We run rural and small-industrial 10 kV networks and buy pole-side and yard transformers for plinth mounting.
We need a three-phase, oil-immersed distribution transformer of 315 kVA, 500 a year.

1. Supply 10 kV, 50 Hz; output 400/231 V with neutral, vector group Dyn11.
2. Five voltage settings, 2.5% apart, centred on 10 kV. A fitter changes them by hand from outside with the unit dead, and must not be able to close it up between two settings.
3. Losses at most 480 W unloaded and 3,830 W at full load; impedance 3.6 to 4.4%.
4. At full load, top oil at most 60 K and windings at most 65 K above the air.
5. Survive a short circuit at the low-voltage terminals for 2 s. High-voltage tests: 35 kV AC and 75 kV impulse. At least 125 mm of air round live high-voltage terminals.
6. Outdoors, -25 to +40 °C. The oil must not breathe outside air in service, and there must be no drying agent to renew. Oil level readable from the ground; overpressure vented.
7. At most 1,300 mm long, 860 mm wide and 1,450 mm high; at most 1,300 kg filled. Lifted filled by crane slings. Core and coils must come out for repair without cutting.
8. Existing interfaces: four M16 plinth bolts, 550 mm apart along the tank and 600 mm across; M12 studs for the high-voltage lines and the neutral, M20 for the low-voltage phases; M12 earth bolt; G1/2 male hose connection for draining; thermometer with an M27 x 2 nut.
9. Works cost at most 6,500 euros.

## Design

**What the brief loads**

1. **Currents.** 315 kVA gives 455 A at 400 V and 18.2 A at 10 kV, or 10.5 A in each delta coil. At 4% impedance a short circuit draws 455 / 0.04 = 11.4 kA.

2. **Oil swelling.** Mean oil runs from -25 °C to about 88 °C. 205 litres x 113 K x 0.0007 gives some 16 litres that a closed tank must absorb.

**Fitting the core into 1,300 mm**

3. **An oblong limb.** The turn voltage is 231 / 29 = 7.97 V. The six-step limb, 130 x 198 mm, has 224 cm² gross, about 215 cm² of steel, so the flux density is 7.97 / (4.44 x 50 x 0.0215) = 1.67 T. A round limb of equal area is about 174 mm across. It widens three coils by 44 mm each and takes the unit from 1,160 to about 1,290 mm, with longer yokes and more oil. Its turns would be slightly shorter, but I choose the oblong. The price is flat coil sides that a fault presses inward, so densified wood packings back them.

4. **Copper coils.** The low-voltage coil is 29 turns of foil, 350 x 0.55 mm: 2.4 A/mm². The high-voltage coil is 1,319 turns of 3.35 x 1.6 mm strip: 2.0 A/mm². Mean turns of 0.68 and 0.91 m give about 1.4 and 1.5 kW for three phases when hot. That leaves about 0.9 kW of the load-loss limit for leads and stray loss. In a fault the foil carries 59 A/mm² and warms by 59² x 2 / 165 = 42 K in 2 s.

**Letting oil swell without breathing**

5. **A nitrogen cushion.** A conservator needs a breather and drying agent, which item 6 rules out. A brim-full tank leaves all the swelling to the walls. They yield about 0.23 litres per kPa, so 16.5 litres swing the pressure by 72 kPa, or 36 kPa each way at best. A fin side is a strip held at both folds, with stress p(depth/sheet)²/2. At a ratio of 120 that is 259 MPa, over the 235 MPa yield. With 23 litres of nitrogen the range is -31 to +23 kPa and the cold stress 223 MPa.

6. **Four fin walls.** Separate radiators add stubs, flanges and welds against the cost aim, so corrugated sheet is both wall and cooler. Fifty fins, 650 mm high, stand at 45 mm pitch. Front and right are 120 and 110 mm deep in 1.0 mm sheet; rear and left are 180 mm deep in 1.5 mm. Making all fins 120 deep cuts the surface from 12.5 to 10.5 m² and lifts the top oil well past 60 K. Making all 180 deep fits the width, but adds about 40 kg of sheet. I take the cheaper mix; its thin thermal margin stays open until the heat run.

7. **Gauge and relief valve in one stack.** The height limit lets the valve stand on the gauge tube, so one cover opening serves filling, level and venting. A foam float carries an indicator behind glass. The valve lifts at 25 to 27 kPa.

**Getting current through a steel lid**

8. **Low-voltage side.** Copper bars, 40 x 5 mm, rise past the clamp to links, and flexibles of 0.2 mm foil spare the porcelain. A slit joins the four bushing holes, shut with stainless inlays, so no magnetic ring closes round one phase.

9. **High-voltage side.** Bushings stand 250 mm apart, which leaves 226 mm from a terminal's colour tag to the next terminal's washer. The colour tags hang 156 mm above the cleat studs' tops.

**Changing taps without a wrong setting**

10. **A straight switch.** A three-deck rotary switch would collect 18 leads at one end, 536 mm from the far coil. Instead three sprung copper bridges ride on one slider, near their own coils. An 18-tooth, module 2 pinion moves it 18.85 mm per 60° step. The handle drops into five notches. Left between two, it stands 5 mm high, and the cap stops 4 mm (two turns) short of shut.

**Lifting, sealing and opening**

11. **Lugs and hangers.** Two of the four tank lugs must carry the filled unit, 5.7 kN each. Hooks that seat a sling 30 mm from the tank's band would leave it 23 mm inside the edge of the cover's skirt, to bear on it. The lugs' eyes stand 85 mm out, 32 mm past the skirt. Slings may slant 30° from upright: a shackle 16 mm thick then passes the skirt by over 10 mm, and the slings pass the high-voltage stems by about 30. At the weld the 60 x 20 mm section sees 5,700 x 85 / 12,000 = 40 MPa from the weight, and 2,660 x 85 / 4,000 = 57 MPa from the slant's pull along the tank. Core and coils hang from the cover, so they leave with it by its own two lugs. They also stand on four rubber cushions round locating pins.

12. **Cover joint.** Twenty-eight M10 bolts squeeze a 9 x 6 mm nitrile gasket to 4.5 mm, where square stop bars end the travel. The gasket then spreads to 12 mm, clear of bars and bolts.

**Making, at 500 a year**

- Tank and cover plates: laser-cut, folded and welded. Pan in S355; fin walls and cover in S235. No press tooling but the fins' bead dies.
- Fin walls: folded from coil, deep fins beaded, fin ends pinched and welded.
- Bars, strips, clamps and feet: sawn stock, drilled in jigs.
- Cover corners: investment castings, since they curve two ways.
- Core: mitred sheets, 0.23 mm, stacked.
- Coils: wound with their ducts and end rings.
- Gaskets and plain board sheets: steel-rule dies.
- Bushing porcelain: turned or pressed, then glazed and fired.
- Valve, gauge and drain fittings: turned aluminium and brass.
- Bushing cleats: sawn from one extrusion, 4,500 a year.
- Bought: screws, nuts, washers, weld studs, threaded rod, pins, O-rings, rivets, spigot cap.

**Assembly**

1. Weld, leak-test and paint tank and cover.
2. Wind the coils; stack the lower yoke and limbs; fit lower clamps and feet.
3. Lower the coils, drive in wedges and packings, lay in the top yoke, fit the upper clamps.
4. Fit bushings and tap switch to the cover; hang the core from it; connect the leads.
5. Dry, set the hanger nuts to the measured tank depth, lower in, bolt down.
6. Fill under vacuum, set the level under nitrogen, seal at 45 °C, test.

**Check against the brief**

- Output: met; 10,000 x 29 / 1,256 = 230.9 V per phase, star-connected with neutral, Dyn11.
- Settings: met; 1,193, 1,225, 1,256, 1,288 and 1,319 turns, with the cap as the guard.
- Losses: estimated at 3,650 W together, against 480 + 3,830; the unloaded share is still to be worked out, and each to be tested.
- Impedance: estimated at 4.0%; to be tested.
- Temperature: estimated at 57 K oil and 63 K windings; heat run needed. If losses reached the permitted 4,310 W, the oil would miss its limit at about 66 K. The front and right fins would then have to be deeper, in thicker sheet.
- Short circuit: heating met by calculation for coils, phase bars and bonding strap. At 3.6% the foil warms by 66² x 2 / 165 = 53 K to about 156 °C, of 250 allowed, and the bars by less. In a phase-to-neutral fault the M12 neutral stem carries 11,400 / 113 = 101 A/mm² and warms by some 120 K. Its thread, at 11,400 / 84 = 136 A/mm², warms by some 220 K and passes 250 °C: not met. It needs a thicker stem, and the buyer must be asked for a stud larger than M12. The forces are to be tested. A full 11.4 kA fault to the cover would bring a bonding strap of 40 x 2 mm to about 230 °C in 1 s. The strap is therefore 50 x 3 mm and lasts the 2 s: even at the lowest permitted impedance, 3.6%, its heating is 2 x (80/150)² x (4/3.6)² = 0.70 of that.
- 35 kV and 75 kV: to be tested.
- Air clearance: met, at least 156 mm to any earthed metal, of 125 asked.
- Climate and sealing: no breather or drying agent; tightness and fin life to be tested. As the valve lifts at 27 kPa, the oil's head adds about 5.5 at the lowest folds: 0.0325 x 120² / 2 = 234 MPa, level with the yield of 235. That leaves nothing for thin sheet: the fin walls need a steel of higher yield, and a pressure-cycle test must then prove them.
- Level: met, through windows on four sides, 1.18 m above the plinth.
- Venting: valve setting to be tested on each unit. The valve has no transport lock, since a forgotten one would block the vent: the spring's 10.4 N holds the disc and knob, under 20 g, against jolts of 10.4 / 0.02 = 520 m/s².
- Size: met, 1,160 x 738 x 1,304 mm over fin rods, nameplate rivets and valve knob, within 1,300 x 860 x 1,450.
- Mass: met at about 1,170 kg, of 1,300, by adding up the pieces, which is also the nominal mass in the data; to be confirmed by weighing.
- Lifting: met by calculation with slings up to 30° from upright, at about 100 MPa in the lugs against a yield of 225, since S235 over 16 mm thick yields sooner; the lugs and their welds are to be tested.
- Removal: met; core and coils lift out with the bolted cover.
- Interfaces: met; 18 mm plinth holes at 550 x 600 mm, M12 studs (the neutral's in doubt, as above), M20 studs, M12 earth bolt, G1/2 male spigot, M27 x 2 male pocket.
- Cost: not costed; parts and labour must be priced against 6,500 euros before release.

Trade-offs, the first two still open:

- Oil samples may be taken only above 35 °C, or the drain draws in air. The buyer must be asked; a warning plate isn't in the model yet.
- High-voltage bushings have three cleats where the standard seat has four; their hold is still to be worked out.
- Large cut edges need dressing by hand.

design.py (build123d, millimetres) builds the pieces and their assembly, and ends with product, the parts list, where each made piece names the folder of its shop programs. Its other words: bodies: what moves as one, the first standing still; joins: how the copies of a body hold; joints: a tree, each at 0 in the pose drawn; after: joints that move first; holds_by: the pair that keeps a setting, or hand, or load; stops: copies that meet at the end of a range; couples: gears, screws, belts and cables; springs: their two ends; order: each copy with the way it comes from, and how far; show: about six seconds of the product at work; comes_out: pulls right out; yearly: how many are made in a year; spec: the ratings, loads, sizes and flows of such a product; tools: tool points with their payload; harnesses: wires and cables with their ends, holds and runs, cut to length; fills: oil, gas, sand, potting or vacuum in a vessel, not drawn. Part 1 of 5:

FILE: design.py
"""Sealed three-phase oil-immersed distribution transformer: 315 kVA, 10/0.4 kV, Dyn11, ONAN."""

import math
from collections import namedtuple

from build123d import *


# Sizes and places are the tank's own: x along it, the low-voltage side (front) toward -y, the oil gauge at the right end.
STAND = Rot(0, 0, -90)  # it stands with its right end toward the product's -y

SIDES = (-1, 1)
CORNERS = [(sx, sy) for sy in SIDES for sx in SIDES]

# ---- Ratings and winding data
HZ, HV_VOLTS, HV_COIL_AMPS, LV_PHASE_VOLTS, LV_AMPS = 50, 10000, 10.5, 231, 455
HV_TURNS, HV_RATED_TURNS, HV_WIRE, LV_TURNS, LV_FOIL, CORE_SHEET = 1319, 1256, (3.35, 1.6), 29, 0.55, 0.23

# ---- Filling
# The oil stands over the fins and all high-voltage parts, under 23 litres of dry nitrogen; the tank is sealed at 45 C and the air's pressure.
# From -25 to 88 C the oil swells by 16.5 litres. The walls take 12.4 of them, at 0.23 litres a kPa, and the nitrogen the rest:
# it goes from 31 kPa under the air's pressure to 23 over it, and the level moves 6 to each side of where it stands at 20 C.
OIL_LITRES, OIL_Z, RELIEF_BAR, OIL_HEAD_BAR, COLD_BAR = 205, 884.5, 0.27, 0.07, -0.32
FLOOR_BAR = round(RELIEF_BAR + OIL_HEAD_BAR, 2)  # on pan and drain, when the relief valve lifts

# ---- Coil springs
Spring = namedtuple("Spring", "wire outer coils free")
CONTACT_SPRING = Spring(wire=1, outer=9, coils=4, free=17)
HANDLE_SPRING = Spring(wire=1.5, outer=21, coils=3, free=20.5)
RELIEF_SPRING = Spring(wire=1.2, outer=17, coils=3, free=20.9)

# ---- Standard parts, by thread
FLATS = {6: 10, 8: 13, 10: 16, 12: 18, 16: 24, 20: 30, 27: 41, 30: 46}
HEAD_H = {8: 5.3, 10: 6.4, 12: 7.5}  # ISO 4017
NUT_H = {6: 5.2, 8: 6.8, 10: 8.4, 12: 10.8, 16: 14.8, 20: 18}  # ISO 4032
THIN_H = {6: 3, 12: 6, 16: 8, 20: 10, 27: 13.5, 30: 15}  # ISO 4035
WASHER_BORE = {6: 6.4, 8: 8.4, 10: 10.5, 12: 13, 16: 17, 20: 21}  # ISO 7089
WASHER_D = {6: 12, 8: 16, 10: 20, 12: 24, 16: 30, 20: 37}
WASHER_T = {6: 1.6, 8: 1.6, 10: 2, 12: 2.5, 16: 3, 20: 3}
LOCK_WASHER_BORE = {6: 6.1, 8: 8.1, 10: 10.2, 12: 12.2, 16: 16.2, 20: 20.2}  # DIN 7980
LOCK_WASHER_D = {6: 9.9, 8: 12.7, 10: 16, 12: 18, 16: 24.4, 20: 30.6}
LOCK_WASHER_T = {6: 1.6, 8: 2, 10: 2.5, 12: 2.5, 16: 3.5, 20: 4.5}
LOCKED = {d: WASHER_T[d] + thickness for d, thickness in LOCK_WASHER_T.items()}  # a washer with its lock washer
CLEAR = {5: 5.5, 6: 6.6, 8: 9, 10: 11, 12: 13.5, 16: 17.5, 20: 22}
COARSE = {4: 0.7, 5: 0.8, 6: 1, 8: 1.25, 10: 1.5, 12: 1.75, 16: 2, 20: 2.5}  # ISO 261
PIN_D = 4
HANDLE_WASHER_D, HANDLE_WASHER_T = 22, 2  # ISO 7094 M6
CONICAL_WASHER_D, CONICAL_WASHER_T = 29, 3  # DIN 6796 M12

# ---- Threads and drilled holes of made pieces
Thread = namedtuple("Thread", "d pitch")
METRIC = {d: Thread(d, pitch) for d, pitch in COARSE.items()}
G_HALF = Thread(20.955, 1.814)  # ISO 228 G1/2
UNDERCUT_W = {1: 2, 1.5: 3, G_HALF.pitch: 3, 2: 3}  # by pitch
MOUTH_EDGE, DRILL_POINT = 0.3, 0.3  # the chamfer of a tapped hole; the cone of a drill, in diameters

# ---- Cut edges that a hand meets, on pieces too large or too thin to tumble
EDGE_BREAK = 0.25  # dressed with a flap disc or a brush

# ---- Base
BASE_H, BASE_W, BASE_L, BASE_BACK = 80, 43, 670, 248
BASE_WEB, BASE_FLANGE, BASE_TAPER, BASE_ROOT_R, BASE_TOE_R = 5, 8, 0.1, 8, 4
BASE_GAUGE, BASE_HOLE_SPAN, BASE_HOLE = 550, 600, 18
GUSSET_W, GUSSET_H, GUSSET_T, GUSSET_NOSE, GUSSET_Y = 80, 75, 6, 3, 180

# ---- Tank
TANK_L, TANK_W, PAN_H, PAN_R, PAN_LIP, BAND_H = 878, 442, 145, 7.5, 4, 65
PLATE, BAND_T, CORNER_T, THIN_SHEET, THICK_SHEET = 5, 8, 2, 1, 1.5
FIN_H, FIN_PITCH, FIN_GAP, FIN_TIP_R, PINCH_H, PINCH_FLAT, PINCH = 650, 45, 7, 3, 22, 3, 1.4
BEAD_L, BEAD_W, BEAD_DEPTH, BEAD_TAPER, FIN_SEAM_H, FIN_SEAM_RUN_OUT = 360, 26, 1.2, 60, 1.2, 8
Wall = namedtuple("Wall", "fins depth sheet beaded")
LONG_WALL, SHORT_WALL = Wall(fins=17, depth=120, sheet=THIN_SHEET, beaded=False), Wall(fins=7, depth=110, sheet=THIN_SHEET, beaded=False)
REAR_WALL, LEFT_WALL = Wall(fins=18, depth=180, sheet=THICK_SHEET, beaded=True), Wall(fins=8, depth=180, sheet=THICK_SHEET, beaded=True)
CORNER_LEG = 28
WALL_LAP = 15  # inside pan and band
LONG_STIFFENER_W, SHORT_STIFFENER_W, STIFFENER_T, STIFFENER_Z = 50, 40, 10, 190
FIN_ROD_D, FIN_ROD_OVER, FIN_ROD_IN, FIN_ROD_GAP = 8, 10, 3, 0.1
RIM_W, RIM_T, RIM_R = 45, 8, 10
BOLTS_X, BOLTS_Y, BOLT_PITCH_X, BOLT_PITCH_Y, BOLT_HOLE = 10, 6, 102, 96, 12
STOP_H, STOP_IN, STOP_OUT = 4.5, 3, 35  # a stop bar on each side of gasket and bolts, from the wall
GASKET_T, GASKET_IN, GASKET_OUT = 6, 7, 16
BOND_W, BOND_T, BOND_R, BOND_END, BOND_REACH, BOND_BOSS_D, BOND_BOSS_H = 50, 3, 3, 13, 40, 22, 14  # the cover's earth
LIFT_X, LIFT_Z, LIFT_T, LIFT_REACH, LIFT_H, LIFT_R = 426, 880, 20, 109, 47, 23
LIFT_HEEL, LIFT_EYE, LIFT_HOLE = 31, 85, 24  # heel and eye from the band
LABEL_W, LABEL_H, LABEL_Z, LABEL_T, CARRIER_T = 150, 116, 781, 0.8, 2
RIVET_X, RIVET_Z, RIVET_HOLE = 65, 49, 3.2
EARTH_X, EARTH_Z, EARTH_BOSS_D, EARTH_BOSS_L = -368, 106, 25, 25
TAG_T, TAG_R, TAG_DROOP = 1.5, 3, 46
TAG_KNEE, TAG_FLAG = 5, 6  # over the washer's radius and the stem's diameter
EARTH_TAG_W, EARTH_TAG_H, EARTH_TAG_NECK, EARTH_TAG_DROP = 28, 26, 12, 32
LOCATOR_Y, LOCATOR_D, LOCATOR_H, LOCATOR_NOSE, LOCATOR_HOLE, LOCATOR_SINK = 88, 20, 33, 11, 22, 34
CUSHION_BORE, CUSHION_T, CUSHION_SET = 30, 10, 8

FLOOR_Z = BASE_H + PLATE
FIN_Z = BASE_H + PAN_H
BAND_Z = FIN_Z + FIN_H
RIM_Z = BAND_Z + BAND_H
RIM_TOP = RIM_Z + RIM_T
WALL_X, WALL_Y = TANK_L / 2 - PLATE, TANK_W / 2 - PLATE
BOLT_X, BOLT_Y = (BOLTS_X - 1) * BOLT_PITCH_X / 2, (BOLTS_Y - 1) * BOLT_PITCH_Y / 2
COVER_BOLTS = [(i * BOLT_PITCH_X - BOLT_X, j * BOLT_PITCH_Y - BOLT_Y) for j in range(BOLTS_Y) for i in range(BOLTS_X)
               if i in (0, BOLTS_X - 1) or j in (0, BOLTS_Y - 1)]
BONDED_BOLT = (-BOLT_X, BOLT_PITCH_Y - BOLT_Y)  # on the left end, over the earth boss

# ---- Drain valve on the left end; lengths from the body's shoulder
DRAIN_Z, DRAIN_SOCKET_D, DRAIN_SOCKET_L, DRAIN_PORT_D, DRAIN_PORT_DEPTH = 112, 42, 20, 29, 4
DRAIN_THREAD, DRAIN_SPINDLE_THREAD, DRAIN_CAP_THREAD = Thread(27, 2), Thread(20, 1.5), Thread(36, 2)
DRAIN_TAIL, DRAIN_HEX, DRAIN_NECK, DRAIN_SEAT, DRAIN_CHAMBER, DRAIN_L = 38, 32, 44, 6, 50, 72
DRAIN_STANDOFF, DRAIN_WAIST_D, DRAIN_WAIST_W, DRAIN_CORD = 17, 24, 6, 3
DRAIN_FLATS, DRAIN_BARREL_D, DRAIN_BORE, DRAIN_PLUG_D, DRAIN_RING_BORE = 41, 28, 14, 17, 14
DRAIN_RING_Z, DRAIN_SQUARE, DRAIN_SQUARE_D, DRAIN_SQUARE_H, DRAIN_CAP_GRIP = 29, 12, 16, 8, 15
DRAIN_STOP_THREAD, DRAIN_STOP_Z, DRAIN_STROKE, DRAIN_STEM_D = METRIC[4], 48.5, 12, 10
OUTLET_THREAD, OUTLET_GRIP, OUTLET_WASHER_D, OUTLET_WASHER_T = Thread(18, 1.5), 11.5, 22, 1.5  # DIN 7603 A 18 x 22
SPIGOT_TAIL, SPIGOT_FLATS, SPIGOT_HEX, SPIGOT_L, SPIGOT_BORE, SPIGOT_CAP_GRIP = 11, 24, 8, 22, 12, 11
DRAIN_OUTLET_Z = DRAIN_HEX / 2
DRAIN_WAIST_Z = -DRAIN_STANDOFF - DRAIN_PORT_DEPTH / 2
DRAIN_COLLAR_Z = DRAIN_STOP_Z - DRAIN_STOP_THREAD.d / 2 - DRAIN_STROKE
THIN_SEAL_T, THIN_SEAL_SET = 2, 1.6
DRAIN_CAP_Z = DRAIN_HEX + THIN_SEAL_SET
O_RING_BORE, O_RING_CORD, O_GROOVE_W = 11, 1.8, 2.4  # squeezed 17%, and greased

# ---- Cover
COVER_L, COVER_W, COVER_T = 2 * (WALL_X + RIM_W), 2 * (WALL_Y + RIM_W), 6  # between the folds
SKIRT_FOLD, SKIRT_R, SKIRT_LEG = 80, 7.5, 18
Lug = namedtuple("Lug", "x width height hole corner")
COVER_LUG, LUG_T, LUG_R = Lug(x=355, width=58, height=68, hole=32, corner=15), 8, 10
FITTING_X, FITTING_Y = 320, -125  # oil gauge on the right, thermometer pocket on the left
POCKET_COLLAR_D, POCKET_COLLAR, POCKET_CAP_D, POCKET_CAP_H = 32, 26, 34, 23
POCKET_D, POCKET_BORE, POCKET_L, POCKET_FLOOR_T, POCKET_TOP, POCKET_THREAD = 20, 14, 150, 4, 42, Thread(27, 2)
CAP_WALL, RIB_H, RIB_T, INLAY_W, INLAY_PLAY = 3, 30, 8, 6, 0.2
COVER_UNDER = RIM_TOP + STOP_H
COVER_Z = COVER_UNDER + COVER_T

# ---- Bushings; heights from the cover's top
SEAT_T, SEAT_Z = 4, 3.2  # flat seals, free and squeezed
STEM_SEAL_T, STEM_SEAL_SET, STEM_SEAL_GRIP = 5, 4, 0.5
STEM_SEAL_W, STEM_SEAL_ROOM = 5, 7  # the width of a stem's seal, and of its room inside the stop ring
NOTCH_W, NOTCH_H, STEM_PIN_UP = 5, 7, 3.5  # a cross pin in a notch keeps each stem from turning
HV_THREAD_SPARE, LV_THREAD_SPARE = 12, 8  # under each seal nut, since fired porcelain strays by 3%
HV_PITCH, HV_Y = 250, 165
HV_STEM, HV_HOLE, HV_STUD_CIRCLE, HV_STUD_L = 12, 74, 123, 50  # stem and seat of a 250 A bushing, 12 to 36 kV
HV_CLEATS = 3
CLEAT_ANGLES = [360 * k / HV_CLEATS - 90 for k in range(HV_CLEATS)]
HV_SHEDS, HV_SHED_D, HV_BODY_D, HV_NECK_D, HV_FLANGE_D, HV_FLANGE_TOP = (77, 118, 159), 114, 64, 38, 96, 20
SHED_DRIP, SHED_HOLLOW, SHED_RIM, SHED_RISE, TOP_SHED_RISE = -5.5, -2, 2, 12, 16  # from a shed's own height
HV_TOP, HV_CAP_Z, HV_CAP_D, HV_CROWN_D, HV_CAP_H, HV_STEM_TOP = 182, 183.5, 58, 52, 27, 252
HV_TAIL, HV_TAIL_D, HV_BORE, HV_STEM_HOLE, HV_STEM_END = -110, 70, 26, 14, -141
STEM_SLEEVE_D, STEM_SLEEVE_BORE, STEM_SLEEVE_L, HV_STOP_RING_D, HV_CAP_RECESS_D = 20, 12.2, 245, 36, 38
TAIL_WASHER_D, TAIL_WASHER_T, TAIL_CUSHION_D, TAIL_CUSHION_T = 40, 6, 44, 1.5
CLEAT_W, CLEAT_H, CLEAT_NOSE, CLEAT_NOSE_H, CLEAT_THROAT, CLEAT_HEEL, CLEAT_BACK = 26, 35, -25, 30, 7, 15, 19  # from the stud
LUG_GAP = 2  # two ring terminals
HV_XS = [-HV_PITCH, 0, HV_PITCH]

Bushing = namedtuple("Bushing", "stem hole base neck shed cap cap_h top end pin")
PHASE = Bushing(stem=20, hole=45, base=78, neck=48, shed=72, cap=44, cap_h=23, top=166, end=-86, pin=36)  # 1 kV / 630 A
NEUTRAL = Bushing(stem=12, hole=28, base=48, neck=32, shed=48, cap=33, cap_h=18, top=129, end=-72, pin=24)  # 1 kV / 250 A
LV_PITCH, LV_Y, LV_BASE_H, LV_NECK_Z, LV_SHED_Z, LV_TOP = 124, -140, 19, 31, 45, 59
LV_SHED_ROOT, LV_SHED_DRIP, LV_SHED_RISE = -5, -3, 10
LV_SPIGOT_END, LV_INNER_END = -18, -38
LV_CAP_Z = LV_TOP + STEM_SEAL_SET
NEUTRAL_X, *LV_XS = [(i - 1.5) * LV_PITCH for i in range(4)]

# ---- Core: packets of laminations as (width, half stack)
PACKETS = ((130, 49), (120, 65), (105, 78), (90, 86), (70, 94), (50, 99))
LIMB_PITCH, WINDOW_H = 276, 410
FOOT_L, FOOT_W, FOOT_T, FOOT_PAD_L, FOOT_PAD_T, FOOT_BOLT_L = 300, 60, 15, 140, 4, 45
LOWER_CLAMP_L, UPPER_CLAMP_L, CLAMP_H, CLAMP_W, CHANNEL_T, CLAMP_BOARD_T = 764, 830, 100, 48, 8, 3
CLAMP_LUG = Lug(x=345, width=40, height=42, hole=20, corner=10)
YOKE_STUD_X, YOKE_STUD_L, TIE_ROD_L, ROD_SLEEVE_D, ROD_SLEEVE_BORE, COIL_SHRINK = 362, 260, 500, 18, 12.5, 4
HANGER_X, HANGER_L, HANGER_BOSS_D, HANGER_BOSS_H, HANGER_GRIP = 388, 215, 32, 35, 24
STRAP_X, STRAP_W, STRAP_T, STRAP_R, STRAP_TUCK, STRAP_ARCH, STRAP_END = 120, 20, 0.5, 2, 30, 6, 12
TAPE_W, TAPE_T, LIMB_BAND_PITCH, COIL_BAND_PITCH = 25, 0.6, 140, 170
WEDGE_W, WEDGE_T, LIMB_PACKING_T = 20, 5.6, 2.3
LIMB_XS = [-LIMB_PITCH, 0, LIMB_PITCH]
YOKE_H, CORE_Y = PACKETS[0][0], PACKETS[-1][1]
FOOT_Z = FLOOR_Z + CUSHION_SET
LOW_YOKE_Z = FOOT_Z + FOOT_T + FOOT_PAD_T + YOKE_H / 2
TOP_YOKE_Z = LOW_YOKE_Z + WINDOW_H + YOKE_H
CORE_MID = (LOW_YOKE_Z + TOP_YOKE_Z) / 2
CLAMP_Y = CORE_Y + CLAMP_BOARD_T
CLAMP_HOLE_Y = CLAMP_Y + 28
FOOT_BLOCK_H = FOOT_PAD_T + (YOKE_H - CLAMP_H) / 2

# ---- Coils: oblong rings, radii about the two end centres
COIL_STRAIGHT, COIL_H, LV_H, HV_H = 76, 370, 350, 340
FORMER_R, LV_IN, LV_OUT, BARRIER_IN, HV_IN, HV_OUT = 68, 69, 92, 98.1, 101, 133
BAR_BULGE = 10  # the two lead bars add to the build: over the former, the front end's centre lies so much further out
Duct = namedtuple("Duct", "radius shut")  # shut for that width at the front: between the lead bars, or where the strip crosses it
LV_DUCT, HV_DUCT, DUCT_W = Duct(radius=78.5, shut=80), Duct(radius=112, shut=8), 4.1
STICK_W, STICK_T, MAIN_STICK_T, END_STICKS, SIDE_STICKS = 6, 4, 6, 12, 3
PAD_L, PAD_W, PHASE_BARRIER_T, PHASE_BARRIER_W = 140, 30, 3, 190
BLOCK_L, BLOCK_X = 50, 55
COIL_Z, COIL_TOP = CORE_MID - COIL_H / 2, CORE_MID + COIL_H / 2
PAD_T = (WINDOW_H - COIL_H) / 2
BLOCK_H = PAD_T + (YOKE_H - CLAMP_H) / 2

# ---- Low-voltage bars: y of each bar's middle plane
BAR_W, BAR_T, BAR_R, BAR_PLAY = 40, 5, 5, 1
START_Y, FINISH_Y = -COIL_STRAIGHT / 2 - LV_IN - BAR_T / 2, -COIL_STRAIGHT / 2 - BAR_BULGE - LV_OUT + BAR_T
START_RISE_Y, FINISH_RISE_Y = -162.5, -180.5
START_JOG_Z, FINISH_JOG_Z = COIL_TOP + 21, COIL_TOP + 8
LINK_BOLT_Z, STAR_Z, LINK_SLOT = 823, 780, 4
PALM_END, BOW_Y, BOW_KNEE_Z, BOW_Z, BOW_R, FLEXIBLE_FOIL = 22, -198, 853, 877, 8, 0.2
LINK_Y, STAR_Y = START_RISE_Y - BAR_T, FINISH_RISE_Y - BAR_T
BAR_CLEAT_L, BAR_CLEAT_T, BAR_CLEAT_BOLT_L, BAR_CLEAT_BOLT_OFF = 680, 12, 60, 45
BAR_NOTCH_W, BAR_SPACER_T = BAR_W + 2 * BAR_PLAY, START_RISE_Y - FINISH_RISE_Y
BAR_CLEAT_XS = [x + side * BAR_CLEAT_BOLT_OFF for x in LIMB_XS for side in SIDES]
POST_D, POST_GRIP = 20, 20  # welded posts, tapped M8, carry the bar cleats and the tap switch

# ---- High-voltage lead cleat
LEAD_D, LEAD_GROOVE_D, LEAD_Y, LEAD_CLEAT_L, LEAD_CLEAT_H, LEAD_CLEAT_T = 4.8, 5, 186, 720, 30, 12
START_ROOT_X, START_LEAD_X, TAP_LEAD_X, LEAD_PITCH, LEAD_INSET, LEAD_NOTCH_W, LEAD_NOTCH_L = -19, -50, 2, 10, 2.5, 7, 12
LEAD_TUBE_D, LEAD_TUBE_BORE, LEAD_TUBE_L, LEAD_CLEAR = 12, 6, 100, 28
LEAD_ROOT_Z = CORE_MID + HV_H / 2
STANDOFF_X, STANDOFF_W, STANDOFF_STUD_L = 170, 30, 100

# ---- Off-circuit tap switch
TAP_X = 260
TAP_MODULE, TAP_TEETH, TAP_STEP, TAP_POSITIONS = 2, 18, 60, 5
PINION_R = TAP_MODULE * TAP_TEETH / 2
TAP_PITCH = PINION_R * math.radians(TAP_STEP)
TAP_TURN = TAP_STEP * (TAP_POSITIONS - 1) / 2
TAP_OVERRUN = 5  # the stops lie beyond the end notches, so that the handle always drops in
TAP_STOP = TAP_TURN + TAP_OVERRUN
TAP_TRAVEL = PINION_R * math.radians(TAP_STOP)
TAP_GROUPS, TAP_GUIDES, TAP_POSTS = (-180, 0, 180), (-210, 0, 210), (-300, 365)
SPINDLE_SCREW_GRIP = 13
TAP_Y, RAIL_Z, RAIL_T, RAIL_FRONT, RAIL_BACK = 32, 838, 10, -18, 62
SLIDER_W, SLIDER_H, GUIDE_L, GUIDE_H, GUIDE_SCREW_Y = 32, 25, 16, 30, 22.5
GUIDE_W, GUIDE_EYE_Y, GUIDE_EYE_Z, GUIDE_EYE_D, GUIDE_PLAY = 58, 55, 24, 5.2, 0.3
RACK_GAPS, TAP_BACKLASH, PINION_SHANK_D, PINION_END_PLAY = 17, 0.2, 24, 1
STUD_HEAD_D, STUD_HEAD_H, STUD_SHANK, STUD_PLAIN, STUD_HOLE = 12, 4, 24, 8, 6.2
STUD_SQUARE, STUD_SQUARE_D, STUD_SQUARE_H, STUD_SLOT_W = 12, 16, 3, 12.1
BRIDGE_L, BRIDGE_W, BRIDGE_T, BRIDGE_R, BRIDGE_RAMP_H, BRIDGE_RAMP, BRIDGE_PLAY = 28, 12, 6, 3.5, 1, 30, 0.3
CONTACT_SPRING_L, CONTACT_SPRING_BORE = 12, 10
GLAND_NECK, GLAND_THREAD = Thread(30, 1.5), Thread(68, 2)
GLAND_NECK_END, GLAND_NECK_PLAIN, GLAND_FLANGE_D, GLAND_FLANGE_TOP, GLAND_TOP = -24, -3, 84, 7, 17
GLAND_FLAT, GLAND_PLAY, GLAND_SEAL_D = 13, 0.2, 70
CROWN_IN, CROWN_OUT, CROWN_H, NOSE_W, CROWN_NOTCH_W = 24, 31, 5, 8, 8.3
SPINDLE_D, SPINDLE_END, SPINDLE_TOP, SPINDLE_SQUARE, SPINDLE_PIN_Z, SPINDLE_RINGS = 14, -48, 39, 10, -37, (-10, 6)
HANDLE_D, HANDLE_BORE, HANDLE_SLEEVE_D, HANDLE_H, HANDLE_FLOOR, HANDLE_TAIL_Z = 30, 25, 17, 16, 5, 6
TAP_CAP_D, TAP_CAP_H, TAP_CAP_DEPTH, TAP_CAP_GRIP, TAP_CAP_SEAL_T = 76, 41, 37, 14, 2.5
TAP_CAP_RECESS_D, TAP_CAP_PLAY = 26, 1
TAP_CAP_Z = GLAND_FLANGE_TOP + THIN_SEAL_SET
TAP_CAP_SHOULDER = GLAND_TOP + HANDLE_H + TAP_CAP_PLAY - TAP_CAP_Z
SLIDER_GROOVE_W, SLIDER_GROOVE_H, BRIDGE_POCKET_H = STUD_HEAD_D + 2, STUD_HEAD_H + 1, STUD_HEAD_H + BRIDGE_T + 2
SPRING_SEAT_Z = STUD_HEAD_H + BRIDGE_T + CONTACT_SPRING_L
GUIDE_ARM_Z = 2 * GUIDE_EYE_Z - GUIDE_H
SPINDLE_FLATS = SPINDLE_SQUARE - 0.1
PINION_SOCKET = GLAND_NECK_END - SPINDLE_END + 1
HANDLE_LIFT = SPINDLE_TOP - GLAND_TOP - HANDLE_H
TAP_OFFSETS = [(k - TAP_POSITIONS / 2) * TAP_PITCH for k in range(TAP_POSITIONS + 1)]
TAP_STUDS = [x + offset for x in TAP_GROUPS for offset in TAP_OFFSETS]
STUD_SLOT_L = TAP_POSITIONS * TAP_PITCH + STUD_SQUARE
TAP_RING_Z = RAIL_Z - RAIL_T - WASHER_T[6] - THIN_H[6]

# ---- Oil gauge and relief valve; heights from the cover's top
GAUGE_BOSS_D, GAUGE_BOSS_H, GAUGE_SEAT, GAUGE_NUT_D, GAUGE_NUT_FOOT, GAUGE_NUT_TOP = 66, 27, 36, 70, 28.5, 44
SPANNER_HOLES, SPANNER_HOLE_D, SPANNER_HOLE_DEPTH = 3, 6, 3
GAUGE_THREAD, VALVE_THREAD, HOOD_THREAD = Thread(56, 1.5), Thread(42, 1.5), Thread(38, 1)
GAUGE_D, GAUGE_TOP, WINDOW_Z, GAUGE_WINDOW_H, GAUGE_WINDOW_W, GAUGE_WINDOW_R, GAUGE_TURN = 46, 302, 222.5, 27, 24, 2.5, -14
GAUGE_BORE, GAUGE_FLANGE_D, GAUGE_FLANGE_T = 34, 53, 3
GLASS_D, GLASS_BORE, GLASS_SEAT, VALVE_END = 40, 35, 195, 290
FLOAT_GUIDE_Z, FLOAT_GUIDE_D, FLOAT_GUIDE_T, FLOAT_GUIDE_BORE, FLOAT_GUIDE_PRESS, FLOAT_GUIDE_WAY = 160, 35, 6, 3.3, 0.08, 35.4
FLOAT_GUIDE_PORTS, FLOAT_GUIDE_PORT, FLOAT_GUIDE_PORT_CIRCLE = 6, 9, 22
FLOAT_D, FLOAT_H, FLOAT_STEM_D, STEM_SEAT_D, FLOAT_FALL, INDICATOR_H, STEM_GRIP = 30, 60, 3, 3.2, 35, 44, 20
FLOAT_FREEBOARD, FLOAT_RISE, FLOAT_STOP_D, FLOAT_STOP_H = 28, 15, 8, 8
INDICATOR_WALL, INDICATOR_HUB_D, INDICATOR_PORTS, INDICATOR_PORT_D, INDICATOR_PORT_CIRCLE = 1.2, 6, 5, 6, 17
DRAFT, MOULD_R = 1, 0.6  # of the moulded pieces
VALVE_D, VALVE_TOP, HOOD_D, HOOD_TOP = 52, 316, 46, 328
VALVE_BORE, VALVE_SEAT, VALVE_CHAMBER, HOOD_END, HOOD_ROOF = 21, 307, 35, 310, 325
LIP_D, LIP_W, MOAT_W, MOAT_DEPTH, RELIEF_SEAL_T, RELIEF_SEAL_SET = 23, 0.3, 6, 3.5, 1, 0.9
HOOD_BORE, HOOD_GUIDE_D, VENTS, VENT_D, VENT_Z = 32, 6.2, 6, 6, 306.2
DISC_D, DISC_T, RELIEF_LIFT, KNOB_Z = 28, 3, 5, 333
GAUGE_FOOT, TUBE_TOP = GAUGE_SEAT + THIN_SEAL_SET, GAUGE_TOP - SEAT_Z
TUBE_THREAD_END = VALVE_END - VALVE_THREAD.pitch
GLASS_Z = GLASS_SEAT + THIN_SEAL_SET
FLOAT_TOP = OIL_Z + FLOAT_FREEBOARD - COVER_Z  # it rides on the oil under the cover
INDICATOR_Z = FLOAT_GUIDE_Z + FLOAT_GUIDE_T + FLOAT_FALL
DISC_Z = VALVE_SEAT + RELIEF_SEAL_SET
VENT_DEPTH = (VALVE_D - VALVE_CHAMBER) / 2 + 1
KNOB_H = 12
RELIEF_POST_TOP = KNOB_Z + 6

UPRIGHT = (Align.CENTER, Align.CENTER, Align.MIN)


# ======== Sketches and plain shapes that many pieces share

def outline(corners, plane=Plane.XY):
    """A closed sketch through (u, v) corners; a third number rounds that corner."""
    with BuildSketch(plane) as sketch:
        with BuildLine():
            Polyline([corner[:2] for corner in corners], close=True)
        make_face()
        for u, v, radius in (corner for corner in corners if len(corner) == 3):
            fillet(sketch.vertices().sort_by_distance((u, v, 0))[0], radius)
    return sketch.sketch


def both_halves(half):
    """The corners of an outline that is symmetric about u = 0."""
    return half + [(-u, *rest) for u, *rest in reversed(half)]


def turned(profile):
    """A body of revolution about z from its (r, z) half section."""
    with BuildPart() as part:
        revolve(outline(profile, Plane.XZ), Axis.Z)
    return part.part


def ring(outside, bore, height):
    with BuildPart() as part:
        with BuildSketch():
            Circle(outside / 2)
            Circle(bore / 2, mode=Mode.SUBTRACT)
        extrude(amount=height)
    return part.part


def rod(d, length, edge=0):
    with BuildPart() as part:
        Cylinder(d / 2, length, align=UPRIGHT)
        if edge:
            chamfer(part.edges().filter_by(GeomType.CIRCLE), edge)
    return part.part


def outside_thread(thread, shoulder, tip):
    """Corners of a half section, from the undercut at the shoulder to the chamfer at the tip."""
    way, r, depth, edge = math.copysign(1, tip - shoulder), thread.d / 2, 0.75 * thread.pitch, thread.pitch / 2
    neck = shoulder + way * UNDERCUT_W[thread.pitch]
    return [(r - depth, shoulder), (r - depth, neck), (r, neck), (r, tip - way * edge), (r - edge, tip)]


def inside_thread(thread, floor, mouth):
    """Corners of a half section, from the undercut at the floor to the chamfer at the mouth."""
    way, r = math.copysign(1, mouth - floor), thread.d / 2
    neck = floor + way * UNDERCUT_W[thread.pitch]
    return [(r + MOUTH_EDGE, floor), (r + MOUTH_EDGE, neck), (r, neck), (r, mouth - way * MOUTH_EDGE), (r + MOUTH_EDGE, mouth)]


def core_d(thread):
    return round(thread.d - thread.pitch + 0.01, 1)


def tap_drill_depth(thread, grip):
    return grip + 3 * thread.pitch


def blind_hole(d, depth):
    """The room that a twist drill leaves under z = 0."""
    return turned([(0, 0), (d / 2, 0), (d / 2, -depth), (0, -depth - DRILL_POINT * d)])


def tapped_hole(thread, grip):
    """The room of a blind thread under z = 0."""
    r, core, depth = thread.d / 2, core_d(thread), tap_drill_depth(thread, grip)
    return turned([(0, 0), (r + MOUTH_EDGE, 0), (r, -MOUTH_EDGE), (r, -grip), (core / 2, -grip), (core / 2, -depth), (0, -depth - DRILL_POINT * core)])


def tapped_boss(d, height, thread):
    """It is welded on at z = 0, then tapped; since the plate shuts it, the tap stops two pitches short."""
    r, bore, core = d / 2, thread.d / 2, core_d(thread) / 2
    foot = [(bore, 2 * thread.pitch), (core, 2 * thread.pitch), (core, 0)]
    return turned([*foot, (r, 0), (r, height - 1), (r - 1, height), (bore + MOUTH_EDGE, height), (bore, height - MOUTH_EDGE)])


def tapped_post(length):
    """Tapped from z = 0; the other end is welded on."""
    with BuildPart() as part:
        add(rod(POST_D, length, 0.5))
        add(tapped_hole(METRIC[8], POST_GRIP), rotation=(180, 0, 0), mode=Mode.SUBTRACT)
    return part.part


def spring(size, length):
    return ring(size.outer, size.outer - 2 * size.wire, length)


def plate(length, width, thickness, holes=()):
    """A rectangle lying on z = 0, with (x, y, d) holes."""
    with BuildPart() as part:
        with BuildSketch():
            Rectangle(length, width)
            for x, y, d in holes:
                with Locations((x, y)):
                    Circle(d / 2, mode=Mode.SUBTRACT)
        extrude(amount=thickness)
    return part.part


def strip_section(path, thickness, radius):
    """The edge view, in the y-z plane, of a strip bent along a middle line with one inside radius."""
    points = [Vector(*point) for point in path]
    ways = [(b - a).normalized() for a, b in zip(points, points[1:])]
    sides = {side: [] for side in SIDES}
    for point, before, after in zip(points, [ways[0], *ways], [*ways, ways[-1]]):
        across = Vector(0, 0, 1).cross(before + after) / (1 + before.dot(after))
        turn = before.cross(after).Z
        for side in SIDES:
            corner = point + across * (side * thickness / 2)
            bend = [radius + thickness * (side * turn < 0)] if abs(turn) > 0.01 else []
            sides[side].append((corner.X, corner.Y, *bend))
    return outline(sides[-1] + sides[1][::-1], Plane.YZ)


def channel_section(flange, plane):
    """From the corners of the upper flange, heel first."""
    return outline([(u, -v, *radius) for u, v, *radius in flange] + flange[::-1], plane)


# ======== Standard parts

def hexagon(flats, height):
    corner, edge = flats * 0.58, flats * 0.062
    with BuildPart() as part:
        with BuildSketch():
            RegularPolygon(flats / 2, 6, major_radius=False)
        extrude(amount=height)
        add(turned([(0, 0), (flats * 0.49, 0), (corner, edge), (corner, height - edge), (flats * 0.49, height), (0, height)]),
            mode=Mode.INTERSECT)
    return part.part


def make_bolt(d, length):
    with BuildPart() as part:
        add(hexagon(FLATS[d], HEAD_H[d]))
        add(turned([(0, -length), (d / 2 - 0.6, -length), (d / 2, 0.6 - length), (d / 2, 0), (0, 0)]))
    return part.part


def make_nut(d, heights=NUT_H):
    with BuildPart() as part:
        add(hexagon(FLATS[d], heights[d]))
        Hole(d / 2)
    return part.part


def make_lock_nut():
    """ISO 7040 M12."""
    with BuildPart() as part:
        add(hexagon(FLATS[12], NUT_H[12]))
        with Locations((0, 0, NUT_H[12])):
            Cone(8.45, 7.2, 3.6, align=UPRIGHT)
        Hole(6)
    return part.part


def make_threaded_rod(d, length):
    with BuildPart() as part:
        with Locations((0, 0, -length)):
            add(rod(d, length, 0.6))
    return part.part


def make_cleat_stud():
    """ISO 13918 M10, with the collar that the arc leaves at its foot."""
    return turned([(0, 0), (6.5, 0), (6.5, 3), (5, 4), (5, HV_STUD_L - 0.6), (4.4, HV_STUD_L), (0, HV_STUD_L)])


def make_washer(d):
    return ring(WASHER_D[d], WASHER_BORE[d], WASHER_T[d])


def make_lock_washer(d):
    return ring(LOCK_WASHER_D[d], LOCK_WASHER_BORE[d], LOCK_WASHER_T[d])


def make_handle_washer():
    return ring(HANDLE_WASHER_D, CLEAR[6], HANDLE_WASHER_T)


def make_conical_washer():
    """Pressed flat, as it sits."""
    return ring(CONICAL_WASHER_D, WASHER_BORE[12], CONICAL_WASHER_T)


def make_spring_pin(length):
    return rod(PIN_D, length, 0.4)


def make_socket_screw(d, length, head, height, key, dome):
    with BuildPart() as part:
        add(turned([(0, -length), (d / 2, -length), (d / 2, 0), (head / 2, 0), (head / 2, height, dome), (0, height)]))
        with BuildSketch(Plane.XY.offset(height)):
            RegularPolygon(key / 2, 6, major_radius=False)
        extrude(amount=-height * 0.55, mode=Mode.SUBTRACT)
    return part.part


def make_dome_nut():
    """DIN 1587 M6."""
    with BuildPart() as part:
        add(hexagon(FLATS[6], 4.8))
        add(turned([(0, 4.8), (4.75, 4.8), (4.75, KNOB_H, 4.5), (0, KNOB_H)]))
        Cylinder(3, 7.2, align=UPRIGHT, mode=Mode.SUBTRACT)
    return part.part


def make_rivet():
    grip = LABEL_T + CARRIER_T
    return turned([(0, -grip - 1.8), (2.6, -grip - 1.8, 1.7), (2.6, -grip), (1.5, -grip), (1.5, 0), (2.6, 0), (2.6, 1.8, 1.7), (0, 1.8)])


def make_o_ring(bore, cord):
    with BuildPart() as part:
        Torus((bore + cord) / 2, cord / 2)
    return part.part


# ======== Tank

def sawn_base_channel():
    """Channel 80 x 43 with tapered flanges; holes for M16 plinth bolts on the 550 gauge, where their washers clear the root."""
    top, slope = BASE_H / 2, BASE_TAPER * (BASE_W - BASE_WEB) / 2
    flange = [(0, top), (BASE_W, top), (BASE_W, top - BASE_FLANGE + slope, BASE_TOE_R), (BASE_WEB, top - BASE_FLANGE - slope, BASE_ROOT_R)]
    with BuildPart() as part:
        extrude(channel_section(flange, Plane.XZ), BASE_L / 2, both=True)
        with Locations([(BASE_GAUGE / 2 - BASE_BACK, side * BASE_HOLE_SPAN / 2) for side in SIDES]):
            Hole(BASE_HOLE / 2)
    return part.part


def make_base_channel():
    """The sawn ends and the mouths of the holes are dressed."""
    with BuildPart() as part:
        add(sawn_base_channel())
        ends = part.faces().filter_by(Axis.Y).edges()
        mouths = part.faces().filter_by(Axis.Z).edges().filter_by(GeomType.CIRCLE)
        chamfer(ends + mouths, EDGE_BREAK)
    return part.part


def make_gusset():
    with BuildPart() as part:
        extrude(outline([(0, 0), (0, -GUSSET_H), (GUSSET_NOSE, -GUSSET_H), (GUSSET_W, -GUSSET_NOSE), (GUSSET_W, 0)]), GUSSET_T / 2, both=True)
    return part.part


def folded_pan():
    """It stands out past each end plate by a lip, which takes the fillet weld."""
    y, z = (TANK_W - PLATE) / 2, PLATE / 2
    with BuildPart() as part:
        extrude(strip_section([(-y, PAN_H), (-y, z), (y, z), (y, PAN_H)], PLATE, PAN_R), TANK_L / 2 + PAN_LIP, both=True)
    return part.part


def make_pan():
    """The lips and the upper edges are dressed."""
    with BuildPart() as part:
        add(folded_pan())
        lips = part.faces().filter_by(Axis.X).edges()
        chamfer(lips + part.edges().filter_by(Axis.X).group_by(Axis.Z)[-1], EDGE_BREAK)
    return part.part


def make_pan_end(drain=False):
    with BuildPart() as part:
        extrude(outline([(-WALL_Y, PLATE, PAN_R), (WALL_Y, PLATE, PAN_R), (WALL_Y, PAN_H), (-WALL_Y, PAN_H)]), PLATE / 2, both=True)
        if drain:
            with Locations((0, DRAIN_Z - BASE_H)):
                Hole(DRAIN_THREAD.d / 2 + 0.5)
    return part.part


def make_long_stiffener():
    """With the short ones it makes a frame inside the pan's edge, which takes the thrust of the fin walls."""
    return plate(2 * WALL_X, LONG_STIFFENER_W, STIFFENER_T)


def make_short_stiffener():
    return plate(2 * (WALL_Y - LONG_STIFFENER_W), SHORT_STIFFENER_W, STIFFENER_T)


def pinch(wall):
    """The dent that a jaw leaves over z = 0, in one side of a fin's end; it runs out before the folds."""
    with BuildPart() as part:
        Box(2 * (PINCH_H + PINCH_FLAT), wall.depth - 4 * FIN_TIP_R, 2 * PINCH)
        jaw = part.faces().sort_by(Axis.Z)[-1]
        chamfer(jaw.edges(), PINCH_H, PINCH, reference=jaw)
    return part.part


def fin(wall, skin=0):
    """One fin along y, its ends pinched toward a welded ridge and a bead pressed into each side of a deep one; less a skin, the oil in it."""
    # The ends are not pinched right shut
    half, end, ridge = FIN_GAP / 2 + wall.sheet, FIN_H / 2, FIN_H / 2 + FIN_SEAM_H
    top = [(-half, end), (BAND_T, end), (BAND_T + FIN_SEAM_RUN_OUT, ridge), (wall.depth - FIN_SEAM_RUN_OUT, ridge), (wall.depth, end)]
    section = outline([(0, -ridge), (half, -end), (half, end), (0, ridge), (-half, end), (-half, -end)], Plane.XZ)
    elevation = outline(top + [(y, -z) for y, z in reversed(top)], Plane.YZ)
    views = [offset(view, -skin, kind=Kind.INTERSECTION) if skin else view for view in (section, elevation)]
    with BuildPart() as part:
        with Locations((0, wall.depth / 2 - skin)):
            Box(2 * (half - skin), wall.depth, 2 * ridge)
        fillet(part.edges().filter_by(Axis.Z).group_by(Axis.Y)[-1], FIN_TIP_R - skin)
        for view in views:
            extrude(view, 2 * wall.depth, both=True, mode=Mode.INTERSECT)
        for way in SIDES:
            flank = Plane((way * (half - skin), wall.depth / 2, 0), x_dir=(0, 0, 1), z_dir=(-way, 0, 0))
            with Locations(flank), GridLocations(FIN_H, 0, 2, 1):
                add(pinch(wall), mode=Mode.SUBTRACT)
            if wall.beaded:
                with BuildSketch(flank):
                    SlotOverall(BEAD_L, BEAD_W)
                extrude(amount=BEAD_DEPTH, taper=BEAD_TAPER, mode=Mode.SUBTRACT)
    return part.part


def fin_rods(wall):
    """Across the lower and the upper ends of the fins, where the ridges run out at the tips; each weld is as long as the fin is thick."""
    reach = (FIN_H + FIN_ROD_D) / 2 + FIN_ROD_GAP
    return [Pos(0, wall.depth - FIN_ROD_IN, FIN_H / 2 + side * reach) for side in SIDES]


def fin_wall(wall, half_length):
    with BuildPart() as part:
        with Locations((0, 0, FIN_H / 2)):
            Box(2 * (half_length - CORNER_LEG), wall.sheet, FIN_H + 2 * WALL_LAP, align=(Align.CENTER, Align.MAX, Align.CENTER))
            with GridLocations(FIN_PITCH, 0, wall.fins, 1):
                add(fin(wall))
                add(fin(wall, wall.sheet), mode=Mode.SUBTRACT)
        with Locations(fin_rods(wall)):
            add(make_fin_rod(wall), mode=Mode.SUBTRACT)
    return part.part


def make_long_fin_wall():
    return fin_wall(LONG_WALL, WALL_X)


def make_short_fin_wall():
    return fin_wall(SHORT_WALL, WALL_Y)


def make_rear_fin_wall():
    """No fin is deeper than 120 times its sheet, so that its folds stay elastic in the coldest tank, and up to the relief valve's lift."""
    return fin_wall(REAR_WALL, WALL_X)


def make_left_fin_wall():
    return fin_wall(LEFT_WALL, WALL_Y)


def make_tank_corner():
    """A folded angle, butt-welded between two fin walls and lapped like them; it lies along x."""
    # A corrugated wall can't be folded round the corner, so the short side has a seam too
    middle = CORNER_T / 2
    with BuildPart() as part:
        extrude(strip_section([(CORNER_LEG, middle), (middle, middle), (middle, CORNER_LEG)], CORNER_T, CORNER_T), FIN_H / 2 + WALL_LAP, both=True)
    return part.part


def make_fin_rod(wall):
    with BuildPart() as part:
        with BuildSketch(Plane.YZ):
            Circle(FIN_ROD_D / 2)
        extrude(amount=(wall.fins - 1) * FIN_PITCH / 2 + FIN_ROD_OVER, both=True)
    return part.part


def top_strip(length):
    """Flat bar of the band under the rim, dressed round its outer face."""
    with BuildPart() as part:
        add(plate(length, BAND_H, BAND_T))
        chamfer(part.edges().group_by(Axis.Z)[-1], EDGE_BREAK)
    return part.part


def make_long_top_strip():
    return top_strip(2 * (WALL_X + BAND_T))


def make_short_top_strip():
    return top_strip(2 * WALL_Y)


def make_long_rim():
    end, edge = WALL_X + RIM_W, RIM_W / 2
    with BuildPart() as part:
        extrude(outline([(-end, -edge), (end, -edge), (end, edge, RIM_R), (-end, edge, RIM_R)]), RIM_T)
        with Locations([(x, y - WALL_Y - edge) for x, y in COVER_BOLTS if y == BOLT_Y]):
            Hole(BOLT_HOLE / 2)
    return part.part


def make_short_rim():
    holes = [(y, x - WALL_X - RIM_W / 2, BOLT_HOLE) for x, y in COVER_BOLTS if x == BOLT_X and abs(y) < BOLT_Y]
    return plate(2 * WALL_Y, RIM_W, RIM_T, holes)


def make_stop_bar(half_length):
    """Bright square bar. The bolts stand between two of them, so that they draw the cover down flat."""
    return plate(2 * half_length, STOP_H, STOP_H)


def make_bonding_boss():
    """Welded under the rim round one bolt hole; its bare face takes the bonding strap."""
    return ring(BOND_BOSS_D, BOLT_HOLE, BOND_BOSS_H)


def make_bonding_strap():
    """150 mm2 of tinned copper, from a bare seat on the cover round the skirt to the boss; heights from the cover's top."""
    top, bottom = BOND_T / 2, RIM_Z - BOND_BOSS_H - COVER_Z - BOND_T / 2
    with BuildPart() as part:
        extrude(strip_section([(-BOND_END, top), (BOND_REACH, top), (BOND_REACH, bottom), (-BOND_END, bottom)], BOND_T, BOND_R), BOND_W / 2, both=True)
        Hole(CLEAR[10] / 2)
    return part.part


def make_lifting_lug():
    """Its eye stands outside the cover's skirt, so that a slanting sling clears it; the heel bears under the rim."""
    heel = RIM_Z - LIFT_Z
    with BuildPart() as part:
        extrude(outline([(0, 0), (LIFT_REACH, 0, LIFT_R), (LIFT_REACH, LIFT_H, LIFT_R), (LIFT_HEEL, LIFT_H, 2), (LIFT_HEEL, heel), (0, heel)]),
                LIFT_T / 2, both=True)
        with Locations((LIFT_EYE, LIFT_H / 2)):
            Hole(LIFT_HOLE / 2)
    return part.part


def label_blank(thickness):
    return plate(LABEL_W, LABEL_H, thickness, [(sx * RIVET_X, sz * RIVET_Z, RIVET_HOLE) for sx, sz in CORNERS])


def make_nameplate():
    """Its face has brushed edges; its back lies flush on the carrier."""
    with BuildPart() as part:
        add(label_blank(LABEL_T))
        chamfer(part.faces().sort_by(Axis.Z)[-1].outer_wire().edges(), EDGE_BREAK)
    return part.part


def make_plate_carrier():
    return label_blank(CARRIER_T)

def make_earth_boss():
    """Tapped M12 for the earth lug's bolt."""
    return tapped_boss(EARTH_BOSS_D, EARTH_BOSS_L, METRIC[12])


def make_earth_tag():
    with BuildPart() as part:
        with BuildSketch():
            Circle(WASHER_D[12] / 2)
            Rectangle(EARTH_TAG_NECK, EARTH_TAG_DROP, align=(Align.CENTER, Align.MAX))
            with Locations((0, -EARTH_TAG_DROP)):
                RectangleRounded(EARTH_TAG_W, EARTH_TAG_H, TAG_R)
            Circle(WASHER_BORE[12] / 2, mode=Mode.SUBTRACT)
        extrude(amount=TAG_T)
    return part.part


def make_locating_pin():
    r = LOCATOR_D / 2
    return turned([(0, 0), (r, 0), (r, LOCATOR_H - LOCATOR_NOSE), (r / 2, LOCATOR_H), (0, LOCATOR_H)])


def make_foot_cushion():
    """Under a foot, round its locating pin. The active part's weight squeezes it, and it gives further until the cover lands on its stop bars."""
    return ring(FOOT_W, CUSHION_BORE, CUSHION_T)


def make_cover_gasket():
    """Nitrile of 60 Shore A, 9 x 6. Squeezed 25% by about 2 kN a bolt, it spreads to 12 wide, clear of the inner stop bar and the bolt holes."""
    with BuildPart() as part:
        with BuildSketch():
            RectangleRounded(2 * (WALL_X + GASKET_OUT), 2 * (WALL_Y + GASKET_OUT), GASKET_OUT)
            RectangleRounded(2 * (WALL_X + GASKET_IN), 2 * (WALL_Y + GASKET_IN), GASKET_IN, mode=Mode.SUBTRACT)
        extrude(amount=GASKET_T)
    return part.part


# ======== Drain valve

def make_drain_socket(hole=DRAIN_THREAD.d):
    """The counterbore holds the valve's O-ring."""
    r, bore, port, floor = DRAIN_SOCKET_D / 2, hole / 2, DRAIN_PORT_D / 2, DRAIN_SOCKET_L - DRAIN_PORT_DEPTH
    return turned([(bore, 0), (r, 0), (r, DRAIN_SOCKET_L - 1), (r - 1, DRAIN_SOCKET_L), (port + 0.5, DRAIN_SOCKET_L), (port, DRAIN_SOCKET_L - 1),
                   (port, floor), (bore, floor)])


def make_drain_body():
    """An adjustable stud end M27 x 2: the O-ring seals anywhere on its waist, so the outlet is turned to the front and then locked by the nut."""
    bore, plug, barrel, core, thread = (d / 2 for d in (DRAIN_BORE, DRAIN_PLUG_D, DRAIN_BARREL_D, core_d(DRAIN_SPINDLE_THREAD), DRAIN_SPINDLE_THREAD.d))
    with BuildPart() as part:
        add(hexagon(DRAIN_FLATS, DRAIN_HEX))
        Hole(plug)
        add(turned([(bore, -DRAIN_TAIL), *outside_thread(DRAIN_THREAD, 0, -DRAIN_TAIL)[::-1], *outside_thread(DRAIN_CAP_THREAD, DRAIN_HEX, DRAIN_NECK),
                    (barrel, DRAIN_NECK), (barrel, DRAIN_L - 1), (barrel - 1, DRAIN_L), (thread + MOUTH_EDGE, DRAIN_L), (thread, DRAIN_L - MOUTH_EDGE),
                    (thread, DRAIN_CHAMBER), (core, DRAIN_CHAMBER), (core, DRAIN_CHAMBER - 3), (plug, DRAIN_CHAMBER - 6),
                    (plug, DRAIN_SEAT), (bore, DRAIN_SEAT)]))
        with Locations(Plane.XZ.offset(DRAIN_FLATS / 2)), Locations((0, DRAIN_OUTLET_Z)):
            CounterBoreHole(core_d(OUTLET_THREAD) / 2, OUTLET_THREAD.d / 2, OUTLET_GRIP, DRAIN_FLATS / 2)
        with BuildSketch(Plane.YZ):
            with Locations((0, DRAIN_STOP_Z)):
                Circle(DRAIN_STOP_THREAD.d / 2)
        extrude(amount=DRAIN_BARREL_D, mode=Mode.SUBTRACT)
        with Locations((0, 0, DRAIN_WAIST_Z - DRAIN_WAIST_W / 2)):
            add(ring(DRAIN_FLATS, DRAIN_WAIST_D, DRAIN_WAIST_W), mode=Mode.SUBTRACT)
    return part.part


def make_drain_spindle():
    """The cone shuts on the edge of the bore; the square takes the key; the plug's back meets the stop screw when it is wide open."""
    plug, seat, thread, neck = DRAIN_PLUG_D / 2 - 0.05, DRAIN_BORE / 2, DRAIN_SPINDLE_THREAD.d / 2, DRAIN_L + 1
    with BuildPart() as part:
        add(turned([(0, DRAIN_SEAT - 2), (seat - 2, DRAIN_SEAT - 2), (plug, DRAIN_SEAT + plug - seat), (plug, DRAIN_COLLAR_Z),
                    (DRAIN_STEM_D / 2, DRAIN_COLLAR_Z), (DRAIN_STEM_D / 2, DRAIN_CHAMBER + 2),
                    (thread - 1, DRAIN_CHAMBER + 2), (thread, DRAIN_CHAMBER + 3), (thread, neck - 1), (thread - 1, neck), (0, neck)]))
        with BuildSketch(Plane.XY.offset(neck)):
            Rectangle(DRAIN_SQUARE, DRAIN_SQUARE)
            Circle(DRAIN_SQUARE_D / 2, mode=Mode.INTERSECT)
        extrude(amount=DRAIN_SQUARE_H)
        with Locations((0, 0, DRAIN_RING_Z - O_GROOVE_W / 2)):
            add(ring(DRAIN_PLUG_D, DRAIN_RING_BORE, O_GROOVE_W), mode=Mode.SUBTRACT)
    return part.part


def make_drain_spigot():
    """ISO 228 G1/2 with a flat end, for the union of a hose or an oil plant. It points sideways, so the valve can be worked while coupled."""
    bore = SPIGOT_BORE / 2
    with BuildPart() as part:
        add(hexagon(SPIGOT_FLATS, SPIGOT_HEX))
        add(turned([(0, -SPIGOT_TAIL), *outside_thread(OUTLET_THREAD, 0, -SPIGOT_TAIL)[::-1], *outside_thread(G_HALF, SPIGOT_HEX, SPIGOT_L), (0, SPIGOT_L)]))
        Hole(bore)
    return part.part


def make_outlet_washer():
    return ring(OUTLET_WASHER_D, OUTLET_THREAD.d + 0.2, OUTLET_WASHER_T)


def make_spigot_cap():
    """The seal in its floor is not drawn"""
    with BuildPart() as part:
        add(hexagon(SPIGOT_FLATS, SPIGOT_CAP_GRIP + CAP_WALL))
        Cylinder(G_HALF.d / 2, SPIGOT_CAP_GRIP, align=UPRIGHT, mode=Mode.SUBTRACT)
    return part.part


def make_drain_cap_seal():
    return ring(DRAIN_FLATS, core_d(DRAIN_CAP_THREAD), THIN_SEAL_T)


def make_drain_cap():
    r, core, depth = DRAIN_CAP_THREAD.d / 2 + CAP_WALL, core_d(DRAIN_CAP_THREAD) / 2, DRAIN_L + DRAIN_SQUARE_H - DRAIN_HEX + 2
    return turned([(r - 0.5, 0), (r, 0.5), (r, depth + CAP_WALL, 4), (0, depth + CAP_WALL), (0, depth), (core, depth), (core, DRAIN_CAP_GRIP),
                   *inside_thread(DRAIN_CAP_THREAD, DRAIN_CAP_GRIP, 0)])


# ======== Cover

def cover_section(width):
    """The edge view of the plate, with a skirt folded down on each side of that flat width."""
    fold, middle = math.radians(SKIRT_FOLD), -COVER_T / 2
    setback = (SKIRT_R + COVER_T / 2) * math.tan(fold / 2)
    knee, leg = width / 2 + setback, setback + SKIRT_LEG
    half = [(knee, middle), (knee + leg * math.cos(fold), middle - leg * math.sin(fold))]
    return strip_section([(-y, z) for y, z in reversed(half)] + half, COVER_T, SKIRT_R)


COVER_HOLES = [*[(x, y, BOLT_HOLE) for x, y in COVER_BOLTS], *[(x, HV_Y, HV_HOLE) for x in HV_XS],
               *[(x, LV_Y, PHASE.hole) for x in LV_XS], (NEUTRAL_X, LV_Y, NEUTRAL.hole),
               (FITTING_X, FITTING_Y, GAUGE_BORE), (-FITTING_X, FITTING_Y, POCKET_BORE)]


def folded_cover():
    """A slit joins the low-voltage holes, so that no ring of steel closes round one phase. A flat keeps the tap gland from turning."""
    with BuildPart() as part:
        extrude(cover_section(COVER_W), COVER_L / 2, both=True)
        extrude(Rot(0, 0, 90) * cover_section(COVER_L), COVER_W / 2, both=True)
        with BuildSketch():
            with Locations((TAP_X, 0)):
                Circle(GLAND_NECK.d / 2 + GLAND_PLAY)
            split(bisect_by=Plane.YZ.offset(TAP_X + GLAND_FLAT + GLAND_PLAY), keep=Keep.BOTTOM)
            for x, y, d in COVER_HOLES:
                with Locations((x, y)):
                    Circle(d / 2)
            with Locations((0, LV_Y)):
                Rectangle(LV_XS[-1] - NEUTRAL_X, INLAY_W + INLAY_PLAY)
        extrude(amount=-COVER_T, mode=Mode.SUBTRACT)
    return part.part
